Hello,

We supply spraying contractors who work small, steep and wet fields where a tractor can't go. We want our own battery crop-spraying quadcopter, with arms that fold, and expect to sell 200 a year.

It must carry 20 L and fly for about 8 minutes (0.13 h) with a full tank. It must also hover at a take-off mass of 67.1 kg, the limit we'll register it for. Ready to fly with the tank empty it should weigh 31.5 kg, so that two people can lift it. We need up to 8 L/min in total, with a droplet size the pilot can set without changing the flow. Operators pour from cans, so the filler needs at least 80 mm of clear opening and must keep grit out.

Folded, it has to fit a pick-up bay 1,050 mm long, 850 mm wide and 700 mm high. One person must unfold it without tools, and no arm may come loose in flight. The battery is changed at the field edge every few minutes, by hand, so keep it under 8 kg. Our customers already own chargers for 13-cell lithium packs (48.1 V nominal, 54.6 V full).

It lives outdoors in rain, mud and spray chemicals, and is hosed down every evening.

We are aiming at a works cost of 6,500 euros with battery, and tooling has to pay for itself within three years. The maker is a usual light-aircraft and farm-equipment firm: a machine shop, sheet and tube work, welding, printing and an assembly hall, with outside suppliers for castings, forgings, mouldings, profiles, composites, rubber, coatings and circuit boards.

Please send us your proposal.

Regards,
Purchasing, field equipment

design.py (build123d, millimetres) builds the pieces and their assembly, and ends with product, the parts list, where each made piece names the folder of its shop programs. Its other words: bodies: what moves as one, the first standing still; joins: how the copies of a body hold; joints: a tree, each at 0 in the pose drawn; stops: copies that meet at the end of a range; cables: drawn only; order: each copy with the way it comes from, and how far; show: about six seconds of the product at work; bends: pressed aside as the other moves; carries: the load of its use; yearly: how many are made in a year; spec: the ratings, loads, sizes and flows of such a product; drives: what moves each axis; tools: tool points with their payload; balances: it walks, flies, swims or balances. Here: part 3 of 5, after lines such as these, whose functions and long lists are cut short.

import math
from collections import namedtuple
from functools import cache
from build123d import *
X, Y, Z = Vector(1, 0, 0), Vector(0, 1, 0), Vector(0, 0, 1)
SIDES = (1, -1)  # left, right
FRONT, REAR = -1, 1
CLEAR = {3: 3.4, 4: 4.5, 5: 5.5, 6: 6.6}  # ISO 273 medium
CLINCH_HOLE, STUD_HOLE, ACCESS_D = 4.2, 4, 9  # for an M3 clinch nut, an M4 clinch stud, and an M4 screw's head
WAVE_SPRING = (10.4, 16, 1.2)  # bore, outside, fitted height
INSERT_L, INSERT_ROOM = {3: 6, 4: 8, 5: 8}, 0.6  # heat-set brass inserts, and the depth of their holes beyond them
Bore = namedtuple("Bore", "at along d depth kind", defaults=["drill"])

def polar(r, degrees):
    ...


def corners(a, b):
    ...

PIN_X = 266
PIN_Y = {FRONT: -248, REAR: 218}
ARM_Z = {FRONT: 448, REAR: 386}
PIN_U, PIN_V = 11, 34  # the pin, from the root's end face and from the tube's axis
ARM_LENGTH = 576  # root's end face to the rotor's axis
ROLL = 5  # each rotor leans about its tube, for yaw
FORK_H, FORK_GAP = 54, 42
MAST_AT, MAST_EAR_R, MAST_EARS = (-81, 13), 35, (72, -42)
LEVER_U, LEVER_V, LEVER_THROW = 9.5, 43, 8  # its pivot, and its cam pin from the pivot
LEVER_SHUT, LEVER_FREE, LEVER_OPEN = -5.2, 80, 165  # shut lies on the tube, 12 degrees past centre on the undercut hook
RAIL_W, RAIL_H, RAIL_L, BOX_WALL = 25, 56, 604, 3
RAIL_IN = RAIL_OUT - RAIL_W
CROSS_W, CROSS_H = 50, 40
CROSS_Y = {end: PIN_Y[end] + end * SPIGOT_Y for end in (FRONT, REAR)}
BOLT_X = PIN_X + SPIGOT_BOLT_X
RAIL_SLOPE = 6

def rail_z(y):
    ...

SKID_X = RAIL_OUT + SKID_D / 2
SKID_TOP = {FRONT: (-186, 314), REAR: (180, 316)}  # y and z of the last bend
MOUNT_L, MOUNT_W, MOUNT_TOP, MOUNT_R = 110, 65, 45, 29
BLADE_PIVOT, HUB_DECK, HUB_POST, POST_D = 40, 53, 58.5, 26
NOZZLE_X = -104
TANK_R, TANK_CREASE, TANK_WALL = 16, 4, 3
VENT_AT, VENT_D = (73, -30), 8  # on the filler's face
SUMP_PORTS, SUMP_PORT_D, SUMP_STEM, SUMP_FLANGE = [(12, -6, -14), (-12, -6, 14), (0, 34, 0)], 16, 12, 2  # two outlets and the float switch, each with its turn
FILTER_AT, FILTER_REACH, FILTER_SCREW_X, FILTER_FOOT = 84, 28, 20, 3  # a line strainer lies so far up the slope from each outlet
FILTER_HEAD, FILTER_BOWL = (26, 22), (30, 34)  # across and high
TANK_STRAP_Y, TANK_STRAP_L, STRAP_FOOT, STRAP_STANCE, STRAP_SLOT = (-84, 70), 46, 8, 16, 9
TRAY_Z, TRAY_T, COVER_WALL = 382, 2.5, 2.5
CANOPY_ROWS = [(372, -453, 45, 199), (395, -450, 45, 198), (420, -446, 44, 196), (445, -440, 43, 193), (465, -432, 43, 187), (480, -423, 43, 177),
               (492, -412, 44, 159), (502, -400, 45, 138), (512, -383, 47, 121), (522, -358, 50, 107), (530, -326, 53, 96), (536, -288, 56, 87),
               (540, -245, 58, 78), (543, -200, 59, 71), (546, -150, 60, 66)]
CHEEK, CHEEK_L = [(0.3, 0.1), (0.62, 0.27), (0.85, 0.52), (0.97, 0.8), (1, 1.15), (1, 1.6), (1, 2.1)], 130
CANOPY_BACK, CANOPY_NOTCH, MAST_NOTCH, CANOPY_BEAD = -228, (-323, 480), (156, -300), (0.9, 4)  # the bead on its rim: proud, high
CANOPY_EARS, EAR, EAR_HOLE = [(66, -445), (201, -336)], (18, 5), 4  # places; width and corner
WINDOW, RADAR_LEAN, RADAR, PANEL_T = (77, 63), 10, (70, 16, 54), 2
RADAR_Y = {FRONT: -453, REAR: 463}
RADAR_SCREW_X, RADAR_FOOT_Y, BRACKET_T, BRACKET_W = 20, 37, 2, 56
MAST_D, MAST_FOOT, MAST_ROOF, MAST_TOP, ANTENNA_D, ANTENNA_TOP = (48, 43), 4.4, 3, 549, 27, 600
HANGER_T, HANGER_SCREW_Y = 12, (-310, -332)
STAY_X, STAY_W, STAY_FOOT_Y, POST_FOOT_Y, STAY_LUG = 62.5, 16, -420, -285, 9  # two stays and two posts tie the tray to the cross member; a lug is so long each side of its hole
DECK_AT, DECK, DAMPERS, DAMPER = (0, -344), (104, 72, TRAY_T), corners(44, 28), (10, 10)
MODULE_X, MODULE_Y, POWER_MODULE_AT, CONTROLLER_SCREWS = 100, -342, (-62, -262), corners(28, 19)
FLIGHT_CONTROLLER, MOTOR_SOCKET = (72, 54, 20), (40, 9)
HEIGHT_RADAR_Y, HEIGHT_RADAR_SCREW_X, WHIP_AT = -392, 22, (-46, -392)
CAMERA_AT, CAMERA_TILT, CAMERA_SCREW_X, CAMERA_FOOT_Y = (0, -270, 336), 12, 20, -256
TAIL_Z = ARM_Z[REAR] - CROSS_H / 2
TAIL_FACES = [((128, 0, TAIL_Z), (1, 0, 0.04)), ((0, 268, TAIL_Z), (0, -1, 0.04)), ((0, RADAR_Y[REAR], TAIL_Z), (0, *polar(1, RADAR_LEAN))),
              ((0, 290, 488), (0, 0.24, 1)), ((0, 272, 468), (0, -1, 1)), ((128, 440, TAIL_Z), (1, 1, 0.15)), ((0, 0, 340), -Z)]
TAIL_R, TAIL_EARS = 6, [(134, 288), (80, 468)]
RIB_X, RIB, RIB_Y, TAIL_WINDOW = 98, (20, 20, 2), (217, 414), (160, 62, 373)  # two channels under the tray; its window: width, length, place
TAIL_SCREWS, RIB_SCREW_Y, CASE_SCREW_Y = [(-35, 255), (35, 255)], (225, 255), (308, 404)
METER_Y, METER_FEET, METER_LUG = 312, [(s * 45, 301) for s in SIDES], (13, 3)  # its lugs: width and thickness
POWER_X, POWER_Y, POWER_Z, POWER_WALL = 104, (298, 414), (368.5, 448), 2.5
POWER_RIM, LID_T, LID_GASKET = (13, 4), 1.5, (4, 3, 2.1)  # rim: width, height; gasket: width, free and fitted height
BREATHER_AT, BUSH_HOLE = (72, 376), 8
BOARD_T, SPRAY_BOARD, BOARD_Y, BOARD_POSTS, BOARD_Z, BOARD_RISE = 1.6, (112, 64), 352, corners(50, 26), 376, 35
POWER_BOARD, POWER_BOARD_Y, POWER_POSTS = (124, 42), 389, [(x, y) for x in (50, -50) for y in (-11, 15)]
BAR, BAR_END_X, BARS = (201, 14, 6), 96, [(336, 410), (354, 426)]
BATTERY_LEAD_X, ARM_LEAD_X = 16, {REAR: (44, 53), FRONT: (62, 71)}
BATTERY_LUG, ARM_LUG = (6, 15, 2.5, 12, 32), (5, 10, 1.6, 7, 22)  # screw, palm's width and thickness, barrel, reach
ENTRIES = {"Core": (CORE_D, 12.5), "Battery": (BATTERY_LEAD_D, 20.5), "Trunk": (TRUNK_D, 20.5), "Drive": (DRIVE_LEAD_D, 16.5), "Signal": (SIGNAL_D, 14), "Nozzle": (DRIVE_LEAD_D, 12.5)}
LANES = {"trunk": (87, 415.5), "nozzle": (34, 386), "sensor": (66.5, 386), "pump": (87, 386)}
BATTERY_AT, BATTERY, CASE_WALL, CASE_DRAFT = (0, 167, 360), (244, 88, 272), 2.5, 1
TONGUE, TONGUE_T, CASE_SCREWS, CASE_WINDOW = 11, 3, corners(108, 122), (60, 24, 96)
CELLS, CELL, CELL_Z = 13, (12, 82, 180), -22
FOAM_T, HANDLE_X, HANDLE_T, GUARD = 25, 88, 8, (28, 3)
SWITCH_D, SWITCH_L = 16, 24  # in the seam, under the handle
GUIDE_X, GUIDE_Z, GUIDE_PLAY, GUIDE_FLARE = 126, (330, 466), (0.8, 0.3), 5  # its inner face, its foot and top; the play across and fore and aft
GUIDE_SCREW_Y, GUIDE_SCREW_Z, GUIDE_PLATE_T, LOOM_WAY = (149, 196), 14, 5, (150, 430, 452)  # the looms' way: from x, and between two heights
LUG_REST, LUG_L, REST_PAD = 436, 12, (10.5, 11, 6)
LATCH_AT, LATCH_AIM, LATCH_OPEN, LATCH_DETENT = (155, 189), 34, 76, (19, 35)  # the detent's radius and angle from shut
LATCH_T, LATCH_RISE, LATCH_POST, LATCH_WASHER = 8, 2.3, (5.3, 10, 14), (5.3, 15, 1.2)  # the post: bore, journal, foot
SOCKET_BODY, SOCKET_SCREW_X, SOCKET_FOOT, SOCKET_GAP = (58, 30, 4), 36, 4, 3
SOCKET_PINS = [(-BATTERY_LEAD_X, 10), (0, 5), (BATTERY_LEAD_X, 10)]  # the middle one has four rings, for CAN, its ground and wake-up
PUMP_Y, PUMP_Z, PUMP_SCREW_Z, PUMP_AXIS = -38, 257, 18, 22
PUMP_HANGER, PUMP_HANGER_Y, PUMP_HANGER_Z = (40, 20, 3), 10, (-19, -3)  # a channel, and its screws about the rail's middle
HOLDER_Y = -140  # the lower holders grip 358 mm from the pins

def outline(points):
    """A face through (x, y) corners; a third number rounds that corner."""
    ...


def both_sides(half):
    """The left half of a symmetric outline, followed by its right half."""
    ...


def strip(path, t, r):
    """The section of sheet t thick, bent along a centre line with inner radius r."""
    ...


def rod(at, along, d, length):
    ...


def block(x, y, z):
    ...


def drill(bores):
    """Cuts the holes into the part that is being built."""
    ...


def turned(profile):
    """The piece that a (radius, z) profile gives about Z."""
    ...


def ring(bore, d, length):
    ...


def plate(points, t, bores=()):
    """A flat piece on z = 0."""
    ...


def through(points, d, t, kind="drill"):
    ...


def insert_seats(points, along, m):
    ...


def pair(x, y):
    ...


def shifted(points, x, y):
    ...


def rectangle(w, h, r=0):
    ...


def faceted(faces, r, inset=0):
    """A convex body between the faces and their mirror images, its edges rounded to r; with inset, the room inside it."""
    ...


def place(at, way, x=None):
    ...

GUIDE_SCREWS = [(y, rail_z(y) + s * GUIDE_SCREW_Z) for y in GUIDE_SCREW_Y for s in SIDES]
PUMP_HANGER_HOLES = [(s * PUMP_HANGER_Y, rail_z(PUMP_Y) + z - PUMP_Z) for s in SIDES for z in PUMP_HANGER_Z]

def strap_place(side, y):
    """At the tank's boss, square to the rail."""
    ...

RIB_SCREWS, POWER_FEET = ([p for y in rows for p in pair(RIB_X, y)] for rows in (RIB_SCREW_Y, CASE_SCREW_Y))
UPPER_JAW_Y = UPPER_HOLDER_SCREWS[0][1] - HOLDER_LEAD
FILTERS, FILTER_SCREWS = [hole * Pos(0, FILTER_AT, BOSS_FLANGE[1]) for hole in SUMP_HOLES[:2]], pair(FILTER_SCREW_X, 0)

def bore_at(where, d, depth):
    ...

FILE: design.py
def rubber_bush(bore, hole, wall, flange, height, squeeze=0.25):
    """Its flange lies on z = 0; the shank is tight in the hole, and a bead catches behind the wall."""
    r, shank = bore / 2, hole / 2 + squeeze
    return turned([(r, height), (flange / 2 - 0.5, height), (flange / 2, 0), (shank, 0), (shank, -wall), (shank + 0.6, -wall), (shank - 0.8, -wall - 2.5), (r, -wall - 2.5)])


def sealing_grommet(kind, wall):
    """Drawn as it lies on its lead, which it grips; the hole squeezes its wall by a sixth."""
    lead, hole = ENTRIES[kind]
    return rubber_bush(lead, hole, wall, hole + 4.5, 2.5, squeeze=round((hole - lead) / 12, 1))


def make_vent_valve():
    return rubber_bush(3, VENT_D, TANK_WALL, 13, 5)


def make_tank_grommet():
    return rubber_bush(SUMP_STEM - 0.5, SUMP_PORT_D, TANK_WALL, 20, SUMP_FLANGE)


OUTLET_BARB, OUTLET_STEM, FLOAT_L = (0, 26, 12), 9, 34


def make_sump_outlet():
    """An elbow: its stem draws from 4 mm above the tank's floor, and its barb points up the sump's slope."""
    r, (_, reach, rise) = SUMP_STEM / 2, OUTLET_BARB
    with BuildPart() as outlet:
        add([turned([(0, -OUTLET_STEM), (r - 1, -OUTLET_STEM), (r, 1.5 - OUTLET_STEM), (r, 0), (10, 0), (10, 4), (6.5, 4), (6.5, rise + 6, 2), (0, rise + 6)]), rod((0, 0, rise), Y, 10, reach)])
        drill([Bore((0, 0, -OUTLET_STEM), Z, 7, OUTLET_STEM + rise + 4), Bore((0, 0, rise), Y, 7, reach)])
    return outlet.part


def make_line_strainer():
    """Its bowl points down, and comes off by hand with the mesh in it. The mesh and the bowl's thread are left out."""
    (head, neck), (bowl, depth), high = FILTER_HEAD, FILTER_BOWL, OUTLET_BARB[2]
    with BuildPart() as strainer:
        with BuildSketch():
            SlotCenterToCenter(2 * FILTER_SCREW_X, 12)
        extrude(amount=FILTER_FOOT)
        add(turned([(0, 0), (head / 2, 0), (head / 2, neck), (bowl / 2, neck), (bowl / 2, neck + 9), (head / 2, neck + 10), (head / 2 - 1, neck + depth, 5), (0, neck + depth)]))
        add(rod((0, -FILTER_REACH, high), Y, 10, 2 * FILTER_REACH))
        drill(through(FILTER_SCREWS, CLEAR[4], FILTER_FOOT) + [Bore((0, -FILTER_REACH, high), Y, 7, 2 * FILTER_REACH), Bore((0, 0, FILTER_FOOT), Z, head - 6, neck + depth - 6)])
    return strainer.part


def make_float_switch():
    r = SUMP_STEM / 2
    return turned([(0, -FLOAT_L), (r - 0.5, -FLOAT_L), (r - 0.5, 18 - FLOAT_L), (3, 18 - FLOAT_L), (3, -8), (r, -8), (r, 0), (10, 0), (10, 6), (0, 6)])


PUMP_HOLES = [(0, s * PUMP_SCREW_Z) for s in SIDES]
PUMP_HANGER_ENDS = (-PUMP_SCREW_Z - 10, round(rail_z(PUMP_Y) + PUMP_HANGER_Z[1] + 7 - PUMP_Z))
PUMP_HANGER_BORES = [Bore((0, y, z), -X, CLEAR[4], PUMP_HANGER[2]) for y, z in PUMP_HOLES + PUMP_HANGER_HOLES]


def make_pump_hanger():
    """A channel with its back on the rail; the pump on it rings far above the rotors' speed."""
    w, h, t = PUMP_HANGER
    with BuildPart() as hanger:
        with BuildSketch(Plane.XY.offset(PUMP_HANGER_ENDS[0])):
            add(outline([(0, -w / 2), (0, w / 2), (-h, w / 2), (-h, w / 2 - t), (-t, w / 2 - t), (-t, t - w / 2), (-h, t - w / 2), (-h, -w / 2)]))
        extrude(amount=PUMP_HANGER_ENDS[1] - PUMP_HANGER_ENDS[0])
        drill(PUMP_HANGER_BORES)
    return hanger.part


def make_pump():
    """x runs out from its hanger. Valve head in the middle, motor below, driver on top; an inlet and an outlet on each flank, one pair plugged."""
    with BuildPart() as pump:
        with BuildSketch(Plane.XY.offset(-28)):
            with Locations((PUMP_AXIS, 0)):
                RectangleRounded(44, 48, 4)
        extrude(amount=54)
        add([block((0, 46), (-26, 26), z) for z in ((-31, -27), (23, 27))])
        add([block((8, 36), (-13, 13), (27, 54)), rod((PUMP_AXIS, 0, -31), -Z, 38, 52)])
        add([rod((PUMP_AXIS + x, y, -31), -Z, 7, 52) for x, y in corners(14, 14)])
        add([rod((40, s * 19, 27), Z, 7, 20) for s in SIDES] + [rod((14, 0, -8), -Y, 10, 34), rod((14, 0, -8), Y, 10, 34)])
        drill([Bore((0, y, z), X, 4, 9) for y, z in PUMP_HOLES] + [Bore((PUMP_AXIS, 0, -78), Z, 20.2, 40), Bore((PUMP_AXIS, 0, -83), Z, 6.1, 67), Bore((PUMP_AXIS, 0, -16), Z, 20, 14)])
    return pump.part


def make_pump_rotor():
    """The motor's rotor, with the eccentric that works the diaphragms."""
    with BuildPart() as rotor:
        add([rod((PUMP_AXIS, 0, -77.9), Z, 20, 39.8), rod((PUMP_AXIS, 0, -83), Z, 6, 73), rod((PUMP_AXIS + 2, 0, -14), Z, 15, 10)])
    return rotor.part


def make_flowmeter():
    """Two ultrasonic channels: in at the sides, out to the front. Its two lugs are nutted from below."""
    feet = shifted(METER_FEET, 0, -METER_Y)
    with BuildPart() as meter:
        with BuildSketch():
            RectangleRounded(76, 44, 6)
        extrude(amount=-28)
        with BuildSketch():
            SlotArc(Edge.make_line(*feet), METER_LUG[0])
        extrude(amount=-METER_LUG[1])
        add([rod((0, 6, -16), s * X, 7, 50) for s in SIDES] + [rod((s * 14, 0, -20), -Y, 7, 34) for s in SIDES])
        drill([Bore(p, -Z, CLEAR[4], METER_LUG[1]) for p in feet])
    return meter.part


# ---------------------------------------------------------------- covers and trays

def canopy_line(row, wall=0):
    """The points of one level of the canopy, from its left rear round the nose to its right rear; with wall, of its inside."""
    z, nose, ridge, half = row
    points = [(0.55 * ridge, nose + 0.6), (ridge, nose + 3.5), (ridge + 11, nose + 11)]
    points += [(ridge + 11 + (half - ridge - 11) * a, nose + 11 + CHEEK_L * b) for a, b in CHEEK]
    points = [*points[::-1], (0, nose), *((-x, y) for x, y in points)]
    return [Vector(x * (1 - wall / 195), y + (CANOPY_BACK - y) * wall / 225, z + (TRAY_Z - z) * wall / 165) for x, y in points]


def canopy_wire(row, wall=0):
    points = canopy_line(row, wall)
    steps = [0, 5.5, 10.5, 14.5, 18, 22, 26.5, 31, 33, 35, 37.5]
    curve = Edge.make_spline(points, parameters=steps + [2 * steps[-1] - s for s in steps[-2::-1]])
    return Wire([curve, Edge.make_line(points[-1], points[0])])


@cache
def canopy_body(wall=0):
    return Solid.make_loft([canopy_wire(row, wall) for row in CANOPY_ROWS])


@cache
def beaded_canopy():
    proud, high = CANOPY_BEAD
    return canopy_body().fuse(canopy_body(-proud).split(Plane.XY.offset(TRAY_Z + high), Keep.BOTTOM))


def window_notch(end):
    """The opening for a radar's panel, open to the rim."""
    y, z = RADAR_Y[end], TRAY_Z if end == FRONT else TAIL_Z
    face = outline(both_sides([(WINDOW[0] / 2 + 1.5, z - 12), (WINDOW[0] / 2, z + WINDOW[1] + 0.5, 2)]))
    return Solid.extrude(Plane.XZ.offset(-y - 6 * end) * face, -end * 30 * Y)


def canopy_notches():
    """What is left open: the nose, the frame's corners, the masts and the back."""
    y, z = CANOPY_NOTCH
    frame = outline([(y - 4, TRAY_Z - 12), (y, z, 10), (0, z), (0, TRAY_Z - 12)])
    masts = [outline([(s * MAST_NOTCH[0], 0), (s * MAST_NOTCH[0], MAST_NOTCH[1], 20), (s * 220, MAST_NOTCH[1]), (s * 220, 0)]) for s in SIDES]
    return [window_notch(FRONT), Solid.extrude(Plane.YZ.offset(-220) * frame, 440 * X), *(Solid.extrude(Pos(0, 0, z - 5) * m, 80 * Z) for m in masts),
            block((-220, 220), (CANOPY_BACK, 200), (TRAY_Z - 12, 560))]


def ear_points(half):
    return [(s * x, y) for s in SIDES for x, y in half]


def ears(half, z):
    """The square feet that a cover is screwed down by."""
    return [Pos(x, y, z) * plate(rectangle(EAR[0], *EAR), COVER_WALL) for x, y in ear_points(half)]


def make_canopy():
    feet = ears(CANOPY_EARS, TRAY_Z)
    with BuildPart() as canopy:
        add(beaded_canopy())
        split(bisect_by=Plane.XY.offset(TRAY_Z))
        add(feet)
        for room in (canopy_body(COVER_WALL), *canopy_notches()):
            add(room, mode=Mode.SUBTRACT)
        drill([Bore((x, y, TRAY_Z), Z, EAR_HOLE, COVER_WALL) for x, y in ear_points(CANOPY_EARS)])
    return canopy.part


def tail_notches():
    """What is left open: the radar, and the way for the looms in front."""
    front = outline(both_sides([(POWER_X + 8, TAIL_Z - 12), (POWER_X + 6, POWER_Z[1], 10)]))
    return [window_notch(REAR), Solid.extrude(Plane.XZ.offset(-260) * front, 22 * Y)]


def make_rear_cover():
    feet = ears(TAIL_EARS, TAIL_Z)
    with BuildPart() as cover:
        add(faceted(TAIL_FACES, TAIL_R))
        split(bisect_by=Plane.XY.offset(TAIL_Z))
        add(feet)
        for room in (faceted(TAIL_FACES, TAIL_R, COVER_WALL), *tail_notches()):
            add(room, mode=Mode.SUBTRACT)
        drill([Bore((x, y, TAIL_Z), Z, EAR_HOLE, COVER_WALL) for x, y in ear_points(TAIL_EARS)])
    return cover.part


def radar_feet(end):
    return pair(RADAR_SCREW_X, RADAR_Y[end] - end * RADAR_FOOT_Y)


NOSE_NUTS, TAIL_NUTS = ear_points(CANOPY_EARS), ear_points(TAIL_EARS)
CAMERA_FEET, NOSE_FEET = pair(CAMERA_SCREW_X, CAMERA_FOOT_Y), [(0, 2 * CROSS_Y[FRONT] - POST_FOOT_Y), (0, POST_FOOT_Y)] + radar_feet(FRONT) + pair(STAY_X, STAY_FOOT_Y)
NOSE_STUDS, TAIL_STUDS = NOSE_FEET + CAMERA_FEET, radar_feet(REAR) + METER_FEET
NOSE_SEATS = through(NOSE_NUTS, CLINCH_HOLE, TRAY_T) + through(NOSE_STUDS, STUD_HOLE, TRAY_T)
TAIL_SEATS = through(TAIL_NUTS, CLINCH_HOLE, TRAY_T) + through(TAIL_STUDS, STUD_HOLE, TRAY_T)
NOSE_GROMMETS, GROMMET_HOLE = [(0, HEIGHT_RADAR_Y + 2), (45, -252)], 14


def make_cable_grommet():
    return rubber_bush(10.5, GROMMET_HOLE, TRAY_T, 19, 2)


def make_nose_tray():
    half = [(76, -454, 7), (79, -436, 6), (141, -414, 120), (184, -383, 60), (197, -348, 5), (210, -345, 6), (210, -324, 6),
            (185, -324, 5), (160, -299, 5), (124, -299, 5), (100, -240, 12)]
    holes = (through([p for y in HANGER_SCREW_Y for p in pair(BOLT_X, y)] + pair(HEIGHT_RADAR_SCREW_X, HEIGHT_RADAR_Y), CLEAR[4], TRAY_T)
             + through(shifted(DAMPERS, *DECK_AT), CLEAR[3], TRAY_T) + through([WHIP_AT], 6.5, TRAY_T) + through(NOSE_GROMMETS, GROMMET_HOLE, TRAY_T))
    return plate(both_sides(half), TRAY_T, NOSE_SEATS + holes)


def make_rear_tray():
    front = RIB_Y[0]
    half = [(RIB_X - 10, 246, 4), (RIB_X - 10, front, 4), (122, front, 5), (122, 272, 4), (144, 278, 6), (144, 298, 6), (129, 304, 5), (129, 441, 8), (106, 464, 8), (93, 464, 3),
            (90, 478, 6), (70, 478, 6), (67, 464, 3)]
    with BuildPart() as tray:
        with BuildSketch():
            add(outline(both_sides(half)))
            with Locations((0, TAIL_WINDOW[2])):
                RectangleRounded(*TAIL_WINDOW[:2], 8, mode=Mode.SUBTRACT)
        extrude(amount=TRAY_T)
        drill(TAIL_SEATS + through(TAIL_SCREWS + RIB_SCREWS + POWER_FEET, CLEAR[4], TRAY_T))
    return tray.part


RIB_BORES = [Bore((0, y, 0), -Z, CLEAR[4], RIB[2]) for y in RIB_SCREW_Y + CASE_SCREW_Y]


def make_tray_rib():
    """A channel with its back under the rear tray, on two rows of screws in the cross member."""
    w, h, t = RIB
    with BuildPart() as rib:
        with BuildSketch(Plane.XZ.offset(-RIB_Y[1])):
            add(outline(both_sides([(w / 2, 0), (w / 2, -h), (w / 2 - t, -h), (w / 2 - t, -t)])))
        extrude(amount=RIB_Y[1] - RIB_Y[0])
        drill(RIB_BORES)
    return rib.part


# A radar leans back from the rim of its tray: x across, y inward, z up its face
RADAR_FACE = Pos(0, 0, 0.3) * Rot(-RADAR_LEAN, 0, 0) * Pos(0, 0, 0.5)
RADAR_BACK, RADAR_MID, RADAR_PLUG = PANEL_T + RADAR[1], 34, 48


def lean_point(y, z):
    p = (RADAR_FACE * Pos(0, y, z)).position
    return p.Y, p.Z


def radar_bracket_path():
    top = Vector(lean_point(RADAR_BACK + BRACKET_T / 2, RADAR_MID + 9))
    return [(RADAR_FOOT_Y + 8, BRACKET_T / 2), (top.X - (top.Y - BRACKET_T / 2) * math.tan(math.radians(RADAR_LEAN)), BRACKET_T / 2), (top.X, top.Y)]


def angle_bracket(path, holes):
    """Bent once; its width runs along z. holes: on each leg a point, a way and half the pitch of two M4 screws."""
    with BuildPart() as bracket:
        with BuildSketch():
            add(strip(path, BRACKET_T, BRACKET_T))
        extrude(amount=BRACKET_W / 2, both=True)
        drill([Bore(Vector(*at, s * x) - Vector(way) * BRACKET_T, way, CLEAR[4], 2 * BRACKET_T) for at, way, x in holes for s in SIDES])
    return bracket.part


RADAR_BRACKET_HOLES = [((RADAR_FOOT_Y, BRACKET_T / 2), Y, RADAR_SCREW_X), (lean_point(RADAR_BACK + BRACKET_T / 2, RADAR_MID), polar(1, -RADAR_LEAN), RADAR_SCREW_X)]


def make_radar_bracket():
    return angle_bracket(radar_bracket_path(), RADAR_BRACKET_HOLES)


# Centre lines in (y, z), from a foot on the nose tray to a lug on the cross member's front
STAY_FOOT, STAY_LUG_AT = TRAY_Z + BRACKET_T / 2, (CROSS_Y[FRONT] - CROSS_W / 2 - BRACKET_T / 2, ARM_Z[FRONT])
STAY_TOP = (STAY_LUG_AT[0], STAY_LUG_AT[1] + STAY_LUG)
STAY_PATH = [(STAY_FOOT_Y - STAY_LUG, STAY_FOOT), (STAY_FOOT_Y + STAY_LUG, STAY_FOOT), (STAY_LUG_AT[0], STAY_LUG_AT[1] - STAY_LUG), STAY_TOP]
POST_PATH = [(POST_FOOT_Y + STAY_LUG, STAY_FOOT), (STAY_LUG_AT[0], STAY_FOOT), STAY_TOP]
STAY_HOLE = 5  # takes up the scatter of the bends


def tray_tie(path, foot_y):
    """A bent strip with a hole in each end; its width runs along z."""
    with BuildPart() as tie:
        with BuildSketch():
            add(strip(path, BRACKET_T, BRACKET_T))
        extrude(amount=STAY_W / 2, both=True)
        drill([Bore(Vector(at) - way * BRACKET_T, way, STAY_HOLE, 2 * BRACKET_T) for at, way in (((foot_y, STAY_FOOT), Y), (STAY_LUG_AT, X))])
    return tie.part


def make_tray_stay():
    """Holds the tray's nose up, so that the tray rings well above the blades' passing."""
    return tray_tie(STAY_PATH, STAY_FOOT_Y)


def make_tray_post():
    """One on each face of the cross member holds the tray's back, over the camera."""
    return tray_tie(POST_PATH, POST_FOOT_Y)


def make_radar_window():
    return plate(rectangle(WINDOW[0] - 2, WINDOW[1] - 1, 3), PANEL_T)


def make_obstacle_radar():
    with BuildPart() as radar:
        with BuildSketch(Plane.XZ.offset(-PANEL_T)):
            with Locations((0, RADAR_MID - 2)):
                RectangleRounded(RADAR[0], RADAR[2], 5)
        extrude(amount=-RADAR[1])
        add(rod((0, RADAR_BACK, RADAR_PLUG), Y, 9, 8))
        drill([Bore((s * RADAR_SCREW_X, RADAR_BACK, RADAR_MID), -Y, 4, 8) for s in SIDES])
    return radar.part


def make_height_radar():
    with BuildPart() as radar:
        with BuildSketch():
            RectangleRounded(66, 62, 4)
        extrude(amount=-17)
        with BuildSketch(Plane.XY.offset(-17)):
            RectangleRounded(66, 62, 4)
            Rectangle(70, 50, mode=Mode.INTERSECT)
        extrude(amount=-3)
        add([block((s * 33 - 1.5, s * 33 + 1.5), (-24, 24), (-12, -4)) for s in SIDES], mode=Mode.SUBTRACT)
        drill([Bore((s * HEIGHT_RADAR_SCREW_X, 0, 0), -Z, 4, 8) for s in SIDES])
    return radar.part


CAMERA = Pos(CAMERA_AT) * Rot(CAMERA_TILT, 0, 0)  # the middle of its back
CAMERA_DEPTH, CAMERA_LAMP_X = 26, 41


def camera_bracket_path():
    """In (y, z), from the foot under the tray down to the camera's back."""
    low, z = (CAMERA * Pos(0, BRACKET_T / 2, -9)).position, TRAY_Z - TRAY_T - BRACKET_T / 2
    return [(CAMERA_FOOT_Y + 8, z), (low.Y - (z - low.Z) * math.tan(math.radians(CAMERA_TILT)), z), (low.Y, low.Z)]


def camera_bracket_holes():
    back = (CAMERA * Pos(0, BRACKET_T / 2, 0)).position
    return [((CAMERA_FOOT_Y, TRAY_Z - TRAY_T - BRACKET_T / 2), Y, CAMERA_SCREW_X), ((back.Y, back.Z), polar(1, CAMERA_TILT), CAMERA_SCREW_X)]


def make_camera_bracket():
    return angle_bracket(camera_bracket_path(), camera_bracket_holes())

def make_camera():
    """A lens between two lamps, in a bar with pointed ends."""
    with BuildPart() as camera:
        with BuildSketch(Plane.XZ):
            add(outline(both_sides([(50, -20, 1), (62, -4, 1), (55, 18, 1)])))
        extrude(amount=CAMERA_DEPTH)
        with BuildSketch(Plane.XZ.offset(CAMERA_DEPTH)):
            for s in SIDES:
                add(outline([(s * 48.5, -17.5), (s * 59, -3.5), (s * 53, 15), (s * 21, 15), (s * 27, -7)]))
        extrude(amount=-5, mode=Mode.SUBTRACT)
        with Locations([(s * CAMERA_LAMP_X, 9 - CAMERA_DEPTH, 1) for s in SIDES]):
            Sphere(9.5)
        add(rod((0, -CAMERA_DEPTH, 2), -Y, 17, 4))
        with BuildSketch(Plane.XZ.offset(CAMERA_DEPTH)):
            with Locations([(s * x, -15) for s in SIDES for x in (12, 17, 22)]):
                SlotOverall(3.5, 1.4)
        extrude(amount=-0.8, mode=Mode.SUBTRACT)
        drill([Bore((0, -CAMERA_DEPTH - 4, 2), Y, 13, 2)] + [Bore((s * CAMERA_SCREW_X, 0, 0), -Y, 4, 8) for s in SIDES])
    return camera.part


MAST_H = MAST_TOP - ARM_Z[FRONT] - FORK_H / 2
MAST_HOLES = [polar(MAST_EAR_R, s * (MAST_EARS[0] - MAST_EARS[1]) / 2) for s in SIDES]
MAST_OUTSIDE = [(0, 0), (MAST_D[0] / 2, 0), (MAST_D[1] / 2, MAST_H, 3.5), (0, MAST_H)]
MAST_ROOM = [(0, 0), (MAST_D[0] / 2 - COVER_WALL, 0), (MAST_D[1] / 2 - COVER_WALL, MAST_H - MAST_ROOF, 1), (0, MAST_H - MAST_ROOF)]
MAST_FLANGE = [(25.6, -40, 6.5), (25.6, 40, 6.5), (-8, 22), (-8, -22)]


def mast_notch():
    """Lets the antenna's cable in at the foot."""
    return Solid.extrude(Plane.YZ.offset(-10) * outline(both_sides([(6.5, -1), (6, 8, 3)])), -20 * X)


def make_mast():
    with BuildPart() as mast:
        add(turned(MAST_OUTSIDE))
        with BuildSketch():
            add(outline(MAST_FLANGE))
        extrude(amount=MAST_FOOT)
        add([turned(MAST_ROOM), mast_notch()], mode=Mode.SUBTRACT)
        drill(through(MAST_HOLES, CLEAR[4], MAST_FOOT) + [Bore((0, 0, MAST_H), -Z, 10.3, MAST_ROOF)])
    return mast.part


def make_rtk_antenna():
    """A helix under a radome; its M10 x 1 stud carries the socket."""
    r, h = ANTENNA_D / 2, ANTENNA_TOP - MAST_TOP
    return turned([(0, -11), (5, -11), (5, 0), (r + 1.7, 0), (r + 1.7, 7), (r, 8.5), (r - 0.3, h, 1.5), (0, h)])


def make_radio_antenna():
    return turned([(0, 9), (3, 9), (3, 0), (5, 0), (4.5, -86, 3), (0, -86)])


def make_avionics_deck():
    return plate(rectangle(*DECK[:2], 8), DECK[2], through(DAMPERS + CONTROLLER_SCREWS, CLEAR[3], DECK[2]))


def make_damper():
    with BuildPart() as damper:
        add(rod((0, 0, 0), Z, *DAMPER))
        drill([Bore((0, 0, 0), Z, 3, 4.2), Bore((0, 0, DAMPER[1]), -Z, 3, 4.2)])
    return damper.part


def cased_module(w, d, h, sockets, bores=()):
    """A sealed case on z = 0, with a row of keyed sockets in its front and in its back."""
    with BuildPart() as module:
        with BuildSketch():
            RectangleRounded(w, d, 4)
        extrude(amount=h)
        chamfer(module.edges().group_by(Axis.Z)[-1], 1.5)
        add([block((x - 4.5, x + 4.5), (s * d / 2 - 2, s * d / 2 + 2), (h / 2 - 3, h / 2 + 3)) for x in sockets for s in SIDES])
        drill(bores)
    return module.part


def make_flight_controller():
    """Each motor has a screw-locked socket of its own on a flank."""
    (w, d, h), (x, y) = FLIGHT_CONTROLLER, MOTOR_SOCKET
    with BuildPart() as unit:
        add(cased_module(w, d, h, (-24, -12, 0, 12, 24), [Bore((*p, 0), Z, 3, 7) for p in CONTROLLER_SCREWS]))
        add([rod((-x, s * y, h / 2), X, 8, 2 * x) for s in SIDES])
    return unit.part


def make_rtk_receiver():
    return cased_module(54, 60, 18, (-14, 0, 14))


def make_radio():
    return cased_module(50, 60, 18, (-14, 0, 14))


def make_power_module():
    return cased_module(62, 36, 20, (-14, 0, 14))


# ---------------------------------------------------------------- power case

FLOOR_TOP, UPPER_BOARD_Z = POWER_Z[0] + POWER_WALL, BOARD_Z + BOARD_T + BOARD_RISE
SPRAY_POSTS, UPPER_POSTS = shifted(BOARD_POSTS, 0, BOARD_Y), shifted(POWER_POSTS, 0, POWER_BOARD_Y)
POSTS = [(x, y, BOARD_Z) for x, y in SPRAY_POSTS] + [(x, y, BOARD_Z + BOARD_T) for x, y in UPPER_POSTS if (x, y) not in SPRAY_POSTS]
BAR_SEATS = [(s * BAR_END_X, y, z - BAR[2]) for y, z in BARS for s in SIDES]
RIM_X, RIM_Y = POWER_X - POWER_WALL + POWER_RIM[0], (POWER_Y[0], POWER_Y[1] - POWER_WALL + POWER_RIM[0])
LID_SCREWS = [(x, y) for x in (3.8 - RIM_X, -36, 36, RIM_X - 3.8) for y in (RIM_Y[0] + 3.6, RIM_Y[1] - 3.6)]
RADAR_LEAD_Z = UPPER_BOARD_Z - 8.1


def lug_rise(lug):
    return lug[3] / 2 + 0.5


def lug_points(pole):
    """On the negative (0) or the positive (1) bar: the battery's lug, and the four arms'."""
    y, z = BARS[pole]
    return (SIDES[1 - pole] * BATTERY_LEAD_X, y, z), [(s * ARM_LEAD_X[end][pole], y, z) for end in (FRONT, REAR) for s in SIDES]


def in_front(points):
    return [place((x, POWER_Y[0], z), -Y) for x, z in points]


CASE_ENTRIES = {
    "Core": in_front((x, z + lug_rise(ARM_LUG)) for pole in (0, 1) for x, _, z in lug_points(pole)[1]),
    "Battery": in_front((x, z + lug_rise(BATTERY_LUG)) for (x, _, z), _ in map(lug_points, (0, 1))),
    "Trunk": in_front(pair(*LANES["trunk"])[1:]),
    "Drive": in_front(pair(*LANES["nozzle"]) + pair(*LANES["pump"])),
    "Signal": in_front(pair(*LANES["sensor"])) + [place((0, POWER_Y[1], RADAR_LEAD_Z), Y)],
}


def rim_outline(inset):
    x, (front, back) = RIM_X - inset, RIM_Y
    return both_sides([(x, front + inset, max(4 - inset, 2)), (x, back - inset, max(4 - inset, 2))])


def gasket_band(play):
    """Runs round the rim, inside the lid's screws."""
    outer = POWER_RIM[0] - 1.6 - LID_GASKET[0]
    return outline(rim_outline(outer - play)) - outline(rim_outline(outer + LID_GASKET[0] + play))


def make_power_case():
    """Holds the bus bars and both boards. Each lead enters through a grommet of its own; all screw holes are blind."""
    x, (front, back), (low, high), w = POWER_X, POWER_Y, POWER_Z, POWER_WALL
    with BuildPart() as case:
        for inset, mode in ((0, Mode.ADD), (w, Mode.SUBTRACT)):
            with BuildSketch(Plane.XY.offset(low + inset)):
                add(outline(both_sides([(x - inset, front + inset), (x - inset, back - inset, 5 - inset)])))
            extrude(amount=high - low - inset, mode=mode)
        with BuildSketch(Plane.XY.offset(high)):
            add(outline(rim_outline(0)) - outline(rim_outline(POWER_RIM[0])))
        extrude(amount=-POWER_RIM[1])
        add([rod((px, py, high), -Z, 7, INSERT_L[3] + 2.5) for px, py in LID_SCREWS])
        with BuildSketch(Plane.XY.offset(high)):
            add(gasket_band(0.3))
        extrude(amount=-LID_GASKET[2], mode=Mode.SUBTRACT)
        add([rod((px, py, TAIL_Z), Z, 11, INSERT_L[4] + 3) for px, py in POWER_FEET] + [rod((px, py, low), Z, 8, pz - low) for px, py, pz in POSTS])
        add([block(sorted((math.copysign(BAR_END_X - 5, px), math.copysign(x, px))), (py - BAR[1] / 2, py + BAR[1] / 2), (pz - 12, pz)) for px, py, pz in BAR_SEATS])
        drill(insert_seats([(px, py, high) for px, py in LID_SCREWS] + POSTS, -Z, 3) + insert_seats(BAR_SEATS, -Z, 4) + insert_seats([(px, py, TAIL_Z) for px, py in POWER_FEET], Z, 4)
              + [bore_at(at, ENTRIES[kind][1], w) for kind, places in CASE_ENTRIES.items() for at in places] + [Bore((*BREATHER_AT, low), Z, BUSH_HOLE, w)])
    return case.part


def make_case_lid():
    return plate(rim_outline(0), LID_T, through(LID_SCREWS, CLEAR[3], LID_T))


def make_lid_gasket():
    with BuildPart() as gasket:
        with BuildSketch():
            add(gasket_band(0))
        extrude(amount=LID_GASKET[1])
    return gasket.part


def make_case_breather():
    """Its membrane is left out."""
    return rubber_bush(3, BUSH_HOLE, POWER_WALL, 12, 3)


def make_core_grommet():
    return sealing_grommet("Core", POWER_WALL)


def make_battery_grommet():
    return sealing_grommet("Battery", POWER_WALL)


def make_trunk_grommet():
    return sealing_grommet("Trunk", POWER_WALL)


def make_drive_grommet():
    return sealing_grommet("Drive", POWER_WALL)


def make_signal_grommet():
    return sealing_grommet("Signal", POWER_WALL)


def bar_bores(pole):
    battery, arms = lug_points(pole)
    return (through([(battery[0], 0)], BATTERY_LUG[0], BAR[2], "tap") + through([(p[0], 0) for p in arms], ARM_LUG[0], BAR[2], "tap")
            + through(pair(BAR_END_X, 0), CLEAR[4], BAR[2]))


def bus_bar(pole):
    """84 mm2 of tinned copper, fed near its middle: 3 A/mm2 in each half at full throttle."""
    return plate(rectangle(*BAR[:2], 2), BAR[2], bar_bores(pole))


def make_negative_bar():
    return bus_bar(0)


def make_positive_bar():
    return bus_bar(1)


def cable_lug(size):
    """Its palm lies on z = 0, and its barrel points to -y."""
    m, width, t, barrel, reach = size
    with BuildPart() as lug:
        add(plate(both_sides([(barrel / 2 - 1, -width / 2 - 5), (width / 2, -width / 2), (width / 2, width / 2, width / 2 - 0.5)]), t, through([(0, 0)], m + 0.4, t)))
        add(rod((0, -width / 2 - 2, lug_rise(size)), -Y, barrel, reach - width / 2 - 2))
    return lug.part


def make_battery_lug():
    return cable_lug(BATTERY_LUG)


def make_arm_lug():
    return cable_lug(ARM_LUG)


def make_distribution_board():
    return plate(rectangle(*POWER_BOARD, 4), BOARD_T, through(POWER_POSTS, 3.2, BOARD_T))


def make_spray_board():
    return plate(rectangle(*SPRAY_BOARD, 4), BOARD_T, through(BOARD_POSTS, 3.2, BOARD_T))


def make_long_spacer():
    """M3, male below and female above."""
    with BuildPart() as spacer:
        with BuildSketch():
            RegularPolygon(2.75, 6, major_radius=False)
        extrude(amount=BOARD_RISE)
        add(rod((0, 0, 0), -Z, 3, 6))
        drill([Bore((0, 0, BOARD_RISE), -Z, 3, 6)])
    return spacer.part


# ---------------------------------------------------------------- battery

CASE_DEPTH = BATTERY[1] / 2
WELL_D, WELL_FLOOR = 7.5, 3


def case_body(inset=0):
    with BuildPart() as body:
        with BuildSketch():
            RectangleRounded(BATTERY[0] - 2 * inset, BATTERY[2] - 2 * inset, 6 - inset)
        extrude(amount=CASE_DEPTH - inset, taper=CASE_DRAFT)
    return body.part


def rim_notches():
    """For the handle's feet, the switch and the relief vent."""
    top = BATTERY[2] / 2
    feet = [block((s * HANDLE_X - 6.2, s * HANDLE_X + 6.2), (top - 4, top + 1), (0, HANDLE_T / 2 + 0.1)) for s in SIDES]
    return [*feet, rod((0, top - 4, 0), Y, SWITCH_D + 0.3, 5), rod((0, 4 - top, 0), -Y, BUSH_HOLE, 5)]


def make_battery_shell():
    """Half a case, its rim on z = 0 and its top toward +y. The two rims form a tongue on each side, pointed both ways below, with a deep lug above."""
    w, h = BATTERY[0] / 2, BATTERY[2] / 2
    rest, top, tip = LUG_REST - BATTERY_AT[2], GUIDE_Z[1] + LATCH_RISE - 0.3 - BATTERY_AT[2], 30 - h
    with BuildPart() as shell:
        with BuildSketch():
            add(outline(both_sides([(w - 1, tip), (w + TONGUE, tip + 20, 2), (w + TONGUE, rest, 2), (w + TONGUE + LUG_L, rest, 1), (w + TONGUE + LUG_L, top, 2), (w - 1, top)])))
        extrude(amount=TONGUE_T)
        with BuildSketch(Plane.YZ):
            add(outline([(tip, 1), (tip + 30, TONGUE_T), (tip, TONGUE_T)]))
        extrude(amount=w + TONGUE, both=True, mode=Mode.SUBTRACT)
        add(case_body())
        with BuildSketch(Plane.XY.offset(CASE_DEPTH)):
            with Locations([(x, -22) for x in (-60, -20, 20, 60)]):
                RectangleRounded(24, 170, 5)
        extrude(amount=-0.8, mode=Mode.SUBTRACT)
        add(case_body(CASE_WALL), mode=Mode.SUBTRACT)
        for x, y in CASE_SCREWS:
            floor = WELL_FLOOR if x > 0 else 10
            add(Solid.make_cone(WELL_D / 2 + 1.6, WELL_D / 2 + 2.4, CASE_DEPTH - 1, Plane((x, y, 0))))
            add(Solid.make_cone(WELL_D / 2 - 0.4, WELL_D / 2 + 0.4, CASE_DEPTH - floor, Plane((x, y, floor))), mode=Mode.SUBTRACT)
            drill([Bore((x, y, 0), Z, CLEAR[3] if x > 0 else 2.3, floor)])
        add(block((-CASE_WINDOW[0] / 2, CASE_WINDOW[0] / 2), (CASE_WINDOW[2] - CASE_WINDOW[1] / 2, CASE_WINDOW[2] + CASE_WINDOW[1] / 2), (30, 50)), mode=Mode.SUBTRACT)
        add(rim_notches(), mode=Mode.SUBTRACT)
    return shell.part


def make_battery_handle():
    """Its feet are shut in between the shells. Drawn from the top of the case."""
    x, under = HANDLE_X, -CASE_WALL - 0.3
    half = [(x - 30, 25, 8), (x - 20, 0.2), (x - 6, 0.2), (x - 6, under), (x - 12, under), (x - 12, under - 5), (x + 12, under - 5), (x + 12, under), (x + 6, under), (x + 6, 0.2),
            (x + 22, 0.2), (x + 22, 8, 2), (x - 12, 8, 4), (x - 24, 35, 12)]
    return plate(both_sides(half), HANDLE_T)


def make_corner_guard():
    """Rubber; the case's corner lies at its origin, and the case toward -x, -y and -z."""
    size, t = GUARD
    with BuildPart() as guard:
        add(block(*[(t - size, t)] * 3))
        chamfer([e for e in guard.edges() if min(sorted(e.center())[1:]) > t - 0.1], 2.5)
        add(block(*[(-size, 0)] * 3), mode=Mode.SUBTRACT)
    return guard.part


def make_cell():
    with BuildPart() as cell:
        with BuildSketch(Plane.XY.offset(-CELL[2] / 2)):
            RectangleRounded(CELL[0], CELL[1], 2)
        extrude(amount=CELL[2])
        add([block((-0.3, 0.3), (s * 18 - 8, s * 18 + 8), (CELL[2] / 2, CELL[2] / 2 + 10)) for s in SIDES])
    return cell.part


BMS = (CELLS * CELL[0], 66, 14)
BMS_Z = CELL_Z + CELL[2] / 2 + 10


def make_protection_board():
    with BuildPart() as unit:
        add(block((-BMS[0] / 2, BMS[0] / 2), (-BMS[1] / 2, BMS[1] / 2), (0, 2)))
        add(block((-60, 60), (-12, 12), (2, BMS[2])))
    return unit.part


def make_battery_foam():
    """One of three frames round the cells and their board."""
    w, h, low = BATTERY[0] / 2 - CASE_WALL - 0.6, BATTERY[2] / 2 - CASE_WALL - 0.6, CELL_Z - CELL[2] / 2
    half = [(8, 6 - h), (8, -h), (98, -h), (98, 22 - h), (w, 22 - h), (w, h - 22), (98, h - 22), (98, h - 8), (BMS[0] / 2 - 8, h - 8), (BMS[0] / 2 - 8, BMS_Z + 2), (BMS[0] / 2, BMS_Z + 2), (BMS[0] / 2, low)]
    return plate(both_sides(half), FOAM_T)


def window_unit(depth):
    """A flange inside the case and a body through its window; z runs outward from the wall's inner face."""
    w, h = CASE_WINDOW[0] / 2 - 0.2, CASE_WINDOW[1] / 2 - 0.2
    return [block((-w - 4, w + 4), (-h - 4, h + 4), (-3, 0)), block((-w, w), (-h, h), (0, depth))]


def make_charge_gauge():
    with BuildPart() as panel:
        add(window_unit(CASE_WALL + 0.5))
        add([rod((x, 0, CASE_WALL), Z, 3, 1) for x in (-12, -4, 4, 12)])
    return panel.part


def make_battery_switch():
    """Its bezel lies on z = 0, its nut under the wall."""
    r, under = SWITCH_D / 2, -CASE_WALL - 0.3
    return turned([(0, 2.5), (6, 2.5), (6, 1.5), (9, 1.5), (9.5, 0), (r, 0), (r, under), (10.5, under), (10.5, under - 3), (r, under - 3), (r, -SWITCH_L), (0, -SWITCH_L)])


def make_relief_vent():
    """Lets the gas of a failing cell out downward. Its membrane is left out."""
    return rubber_bush(4, BUSH_HOLE, CASE_WALL, 12, 2)


SOCKET_REACH = CROSS_Y[REAR] - BATTERY_AT[1] - CASE_DEPTH + CASE_WALL
SOCKET_H = BATTERY_AT[2] + CASE_WINDOW[2] - CASE_WINDOW[1] / 2 - ARM_Z[REAR] - CROSS_H / 2


def make_battery_plug():
    """Two power sockets and the data contacts look down, each behind a funnel."""
    with BuildPart() as plug:
        add(window_unit(SOCKET_REACH + 14))
        for x, d in SOCKET_PINS:
            mouth = Plane((x, 0.2 - CASE_WINDOW[1] / 2, SOCKET_REACH), z_dir=Y)
            add([rod(mouth.origin, Y, d + 0.1, 18), Solid.make_cone(d / 2 + 2, d / 2, 2.5, mouth)], mode=Mode.SUBTRACT)
    return plug.part


def make_battery_socket():
    """Its pointed pins float in the body, and so line up with the plug."""
    with BuildPart() as socket:
        with BuildSketch():
            RectangleRounded(2 * SOCKET_SCREW_X + 14, 30, 4)
        extrude(amount=SOCKET_FOOT)
        with BuildSketch():
            RectangleRounded(*SOCKET_BODY)
        extrude(amount=SOCKET_H - SOCKET_GAP)
        add([Pos(x, 0) * turned([(0, 0), (d / 2, 0), (d / 2, SOCKET_H + 11), (d / 2 - 1.8, SOCKET_H + 14), (0, SOCKET_H + 14)]) for x, d in SOCKET_PINS])
        drill(through(pair(SOCKET_SCREW_X, 0), CLEAR[4], SOCKET_FOOT))
    return socket.part


LATCH_SHUT = Pos(*LATCH_AT, GUIDE_Z[1]) * Rot(0, 0, -LATCH_AIM)
LATCH_ARM, LATCH_STOP = (12, 30), (14, 5)  # width and reach; a stop's distance along the arm, and its diameter
GROOVE_X = BATTERY[0] / 2 + TONGUE + GUIDE_PLAY[0]
PAD_AT = (GROOVE_X + 1.7 + REST_PAD[0] / 2, BATTERY_AT[1], LUG_REST - REST_PAD[2])


def make_left_battery_guide():
    """On the rail's inner face: a long groove with a funnel for the battery's tongue, a pocket for its lug, a way for the looms, and a deck with the latch's two stops."""
    y, (foot, top), half = BATTERY_AT[1], GUIDE_Z, TONGUE_T + GUIDE_PLAY[1]
    (way_x, way_low, way_high), front, back = LOOM_WAY, GUIDE_SCREW_Y[0] - 6, GUIDE_SCREW_Y[1] + 6
    ledge = lambda at: rail_z(at) + RAIL_H / 2 / math.cos(math.radians(RAIL_SLOPE)) + 0.05
    with BuildPart() as guide:
        add(block((GUIDE_X, GROOVE_X + 5), (y - half - 5, y + half + 5), (foot, top)))
        add(block((GUIDE_X, way_x), (y - 12, y + 12), (PAD_AT[2] - 8, top)))
        add(block((way_x - 8, way_x), (y, back), (way_low - 6, top)))
        with BuildSketch(Plane.XY.offset(way_high)):
            add(outline([(GUIDE_X + 8, y - 12), (RAIL_IN + 3, y - 12, 5), (RAIL_IN + 11, y + 14, 5), (RAIL_IN + 3, back, 5), (GUIDE_X + 8, back, 5)]))
        extrude(amount=top - way_high)
        with BuildSketch(Plane.YZ.offset(RAIL_IN)):
            add(outline([(front, rail_z(front) - 22), (back, rail_z(back) - 22), (back, way_low), (y - 12, way_low), (front, ledge(front) + 2.5)]))
        extrude(amount=-GUIDE_PLATE_T)
        with BuildSketch(Plane.YZ.offset(RAIL_IN)):
            add(outline([(y - 12, ledge(y - 12)), (back, ledge(back)), (back, way_low), (y - 12, way_low)]))
        extrude(amount=8)
        add(block((way_x - 8, RAIL_IN), (y - 12, back), (way_low - 6, way_low)))
        with BuildSketch(*(Plane.XZ.offset(-y + s * (half + 3)) for s in SIDES)):
            add(outline([(GROOVE_X, foot + 6), (RAIL_IN - 1, rail_z(y) - 20), (RAIL_IN - 1, way_low - 1), (GROOVE_X, way_low - 1)]))
        extrude(amount=2, both=True)
        add(block((GUIDE_X, GROOVE_X), (y - half, y + half), (foot, top)), mode=Mode.SUBTRACT)
        add(block((GROOVE_X, GROOVE_X + LUG_L + 1), (y - 6, y + 6), (PAD_AT[2], top)), mode=Mode.SUBTRACT)
        with BuildSketch(Plane.YZ.offset(GUIDE_X)):
            add(outline([(y + a, z) for a, z in both_sides([(half, LUG_REST), (half + GUIDE_FLARE, top)])]))
        extrude(amount=GROOVE_X + LUG_L + 1 - GUIDE_X, mode=Mode.SUBTRACT)
        with BuildSketch(Plane.XZ.offset(-y)):
            add(outline([(GUIDE_X, top - 12), (GUIDE_X + GUIDE_FLARE, top), (GUIDE_X, top)]))
        extrude(amount=12, both=True, mode=Mode.SUBTRACT)
        for angle, s in ((0, -1), (LATCH_OPEN, 1)):
            add(rod((LATCH_SHUT * Rot(0, 0, angle) * Pos(s * (LATCH_ARM[0] + LATCH_STOP[1]) / 2, -LATCH_STOP[0])).position, Z, LATCH_STOP[1], LATCH_RISE + 5))
        drill(insert_seats([LATCH_SHUT.position], -Z, 5) + [Bore((RAIL_IN, *p), -X, CLEAR[4], GUIDE_PLATE_T) for p in GUIDE_SCREWS])
    return guide.part


def make_right_battery_guide():
    return mirror(make_left_battery_guide(), Plane.YZ)


def make_rest_pad():
    """The battery's lug lands on it."""
    return plate(rectangle(*REST_PAD[:2], 1), REST_PAD[2])


POST_H = LATCH_RISE + LATCH_T + WAVE_SPRING[2]
POST_PROFILE = [(LATCH_POST[1] / 2 - 0.3, POST_H), (LATCH_POST[1] / 2, POST_H - 0.3), (LATCH_POST[1] / 2, LATCH_RISE), (LATCH_POST[2] / 2, LATCH_RISE), (LATCH_POST[2] / 2, 0)]


def make_battery_latch():
    """A turn button with an upright tab. It rides over a rubber detent, and lies between that and a stop, both shut and open."""
    w, reach = LATCH_ARM[0] / 2, LATCH_ARM[1]
    with BuildPart() as latch:
        with BuildSketch():
            Circle(11)
            add(outline(both_sides([(w, -reach, 4), (w, 0)])))
        extrude(amount=LATCH_T)
        chamfer(latch.edges().group_by(Axis.Z)[0], 0.8)
        with BuildSketch(Plane.YZ):
            add(outline([(-10, LATCH_T), (-14, LATCH_T + 18, 4), (1 - reach, LATCH_T + 18, 4), (1 - reach, LATCH_T)]))
        extrude(amount=2.5, both=True)
        drill(through([(0, 0)], LATCH_POST[1] + 0.5, LATCH_T))
    return latch.part


def make_latch_post():
    """The screw clamps it solid; the latch turns on its journal, under a wave spring."""
    return turned([*POST_PROFILE, (LATCH_POST[0] / 2, 0), (LATCH_POST[0] / 2, POST_H)])


def make_latch_spring():
    """A wave spring, drawn as a plain ring of its fitted height."""
    return ring(*WAVE_SPRING)


def make_latch_washer():
    return ring(*LATCH_WASHER)


# ---------------------------------------------------------------- standard parts

HEADS = {"ISO4762": {3: (5.5, 3), 4: (7, 4), 5: (8.5, 5), 6: (10, 6)}, "ISO7380": {3: (5.7, 1.65), 4: (7.6, 2.2), 5: (9.5, 2.75)}, "TAPPING": {2.9: (5.5, 2.4)}}
NUTS = {"ISO10511 M4": (4, 7, 3.2, 5), "ISO7040 M6": (6, 10, 5.2, 7), "ISO7040 M8": (8, 13, 6.8, 9.2), "ISO4035 M10x1": (10, 16, 5, 5), "ISO4035 M6": (6, 10, 3.2, 3.2)}
WASHERS = {"ISO7089 M6": (6.4, 12, 1.6), "ISO7089 M8": (8.4, 16, 1.6), "DIN137 M4": (4.3, 9, 0.5)}


@cache
def standard(name):
    """A screw, nut, washer, stud, insert or pad by its catalogue name."""
    kind, size = name.split()
    if name in WASHERS:
        return ring(*WASHERS[name])
    if name == "CLINCH M3":
        return turned([(1.5, -0.9), (CLINCH_HOLE / 2, -0.9), (CLINCH_HOLE / 2, 0), (3.15, 0), (3.15, 1.5), (1.5, 1.5)])
    with BuildPart() as part:
        if name in NUTS:
            d, flats, body, h = NUTS[name]
            with BuildSketch():
                RegularPolygon(flats / 2, 6, major_radius=False)
            extrude(amount=body)
            add(rod((0, 0, 0), Z, flats * 0.92, h))
            drill([Bore((0, 0, 0), Z, d, h)])
            return part.part
        d, length = map(float, size.lstrip("M").split("x"))
        if kind == "STUD":
            add(turned([(0, 0), (d / 2, 0), (d / 2, length - 0.12 * d), (0.38 * d, length), (0, length)]))
        elif kind == "ISO4026":
            add(turned([(0, -length), (0.35 * d, -length), (d / 2, 0.15 * d - length), (d / 2, 0), (0, 0)]))
            with BuildSketch():
                RegularPolygon(d / 4, 6, major_radius=False)
            extrude(amount=-0.4 * d, mode=Mode.SUBTRACT)
        elif kind == "INSERT":
            add(turned([(d / 2, 0), (d / 2 + 0.5, 0), (d / 2 + 0.5, -length), (d / 2, -length)]))
        elif kind == "FOOT":
            add(Solid.make_cone(d / 2, 0.42 * d, length, Plane((0, 0, 0), z_dir=-Z)))
        else:
            head, h = HEADS[kind][d]
            crown = [(head / 2, h - 0.1 * h), (head / 2 - 0.1 * h, h)] if kind == "ISO4762" else [(head / 2, 0.3 * h), (0.27 * head, h)]
            add(turned([(0, -length), (0.38 * d, -length), (d / 2, 0.12 * d - length), (d / 2, 0), (head / 2, 0), *crown, (0, h)]))
            with BuildSketch(Plane.XY.offset(h)):
                RegularPolygon((0.4 if kind == "ISO4762" else 0.31) * d, 6, major_radius=False)
            extrude(amount=-0.55 * h, mode=Mode.SUBTRACT)
    return part.part


# ---------------------------------------------------------------- where each copy lies

Arm = namedtuple("Arm", "name side end hand")  # hand 1: its rotor turns anticlockwise, and its fold opens anticlockwise
ARMS = [Arm(f"{a} {b}", side, end, side * end) for a, end in (("front", FRONT), ("rear", REAR)) for b, side in (("left", 1), ("right", -1))]
HERE, HALF_TURN, FLIP = Location(), Rot(0, 0, 180), Rot(180, 0, 0)


def facing(side):
    return HERE if side > 0 else HALF_TURN


def handed(arm):
    return HERE if arm.hand > 0 else FLIP


PINS = [Pos(a.side * PIN_X, PIN_Y[a.end], ARM_Z[a.end]) for a in ARMS]
FORKS = [pin * facing(a.side) * handed(a) for a, pin in zip(ARMS, PINS)]
TUBES = [pin * Pos(a.side * PIN_V, a.end * PIN_U) * Rot(0, 0, -90 * a.end) for a, pin in zip(ARMS, PINS)]
ROOTS = [tube * handed(a) for a, tube in zip(ARMS, TUBES)]
LEVERS = [root * Pos(LEVER_U, LEVER_V) * Rot(0, 0, LEVER_OPEN) for root in ROOTS]
TIPS = [tube * Pos(ARM_LENGTH, 0) * Rot(a.hand * ROLL, 0, 0) for a, tube in zip(ARMS, TUBES)]
MOUNTS = [tip * facing(a.hand) for a, tip in zip(ARMS, TIPS)]
ESCS = [tip * handed(a) * Pos(0, MOUNT_W / 2) for a, tip in zip(ARMS, TIPS)]
LENSES = [tip * place((MOUNT_L / 2, 0, 0), X, Z) for tip in TIPS]
MOTORS = [tip * Pos(0, 0, MOUNT_TOP) for tip in TIPS]
PIVOTS = [motor * Pos(0, s * BLADE_PIVOT) for motor in MOTORS for s in SIDES]
NOZZLES = [tip * Pos(NOZZLE_X, 0) for tip in TIPS[2:]]
MASTS = [Pos(s * (PIN_X + MAST_AT[0]), PIN_Y[FRONT] - MAST_AT[1], MAST_TOP - MAST_H) * facing(s) * Rot(0, 0, -s * sum(MAST_EARS) / 2) for s in SIDES]
PUMPS = [Pos(s * RAIL_IN, PUMP_Y, PUMP_Z) * facing(s) for s in SIDES]
RADARS = [Pos(0, RADAR_Y[FRONT], TRAY_Z), Pos(0, RADAR_Y[REAR], TAIL_Z) * HALF_TURN]
SHELLS = [Pos(BATTERY_AT) * facing(s) * Rot(90, 0, 0) for s in SIDES]
CLAMPS = [Pos(s * SKID_X, y, rail_z(y)) * facing(s) for s in SIDES for y, _ in SKID_TOP.values()]
JAWS = [Pos(0, y) * facing(s) for y in (UPPER_JAW_Y, HOLDER_Y) for s in SIDES]
STRAPS = [strap_place(s, y) for s in SIDES for y in TANK_STRAP_Y]
FRONT_CROSS, REAR_CROSS = (Pos(0, CROSS_Y[end], ARM_Z[end]) for end in (FRONT, REAR))
CROSS_TOP = {end: z + CROSS_H / 2 for end, z in ARM_Z.items()}
LATCHES = [Pos(s * LATCH_AT[0], LATCH_AT[1], GUIDE_Z[1]) * Rot(0, 0, -s * LATCH_AIM) for s in SIDES]
UNDER_NOSE, UNDER_TAIL, DECK_Z = TRAY_Z - TRAY_T, TAIL_Z - TRAY_T, TRAY_Z + DAMPER[1]
BATTERY_LUGS, ARM_LUGS = [Pos(lug_points(pole)[0]) for pole in (0, 1)], [Pos(p) for pole in (0, 1) for p in lug_points(pole)[1]]
LID_TOP = POWER_Z[1] + LID_T
SIDEWAYS, FORWARD = Plane.YZ.location, Plane.XZ.location


def on(frames, *places):
    return [frame * p for frame in frames for p in places]


def up(points, z):
    return [Pos(x, y, z) for x, y in points]


def down(points, z):
    return [Pos(x, y, z) * FLIP for x, y in points]


def heads(bores, proud=0):
    """Screws that go into these holes, their heads so far in front of the mouths."""
    return [place(Vector(b.at) - Vector(b.along) * proud, -Vector(b.along)) for b in bores]
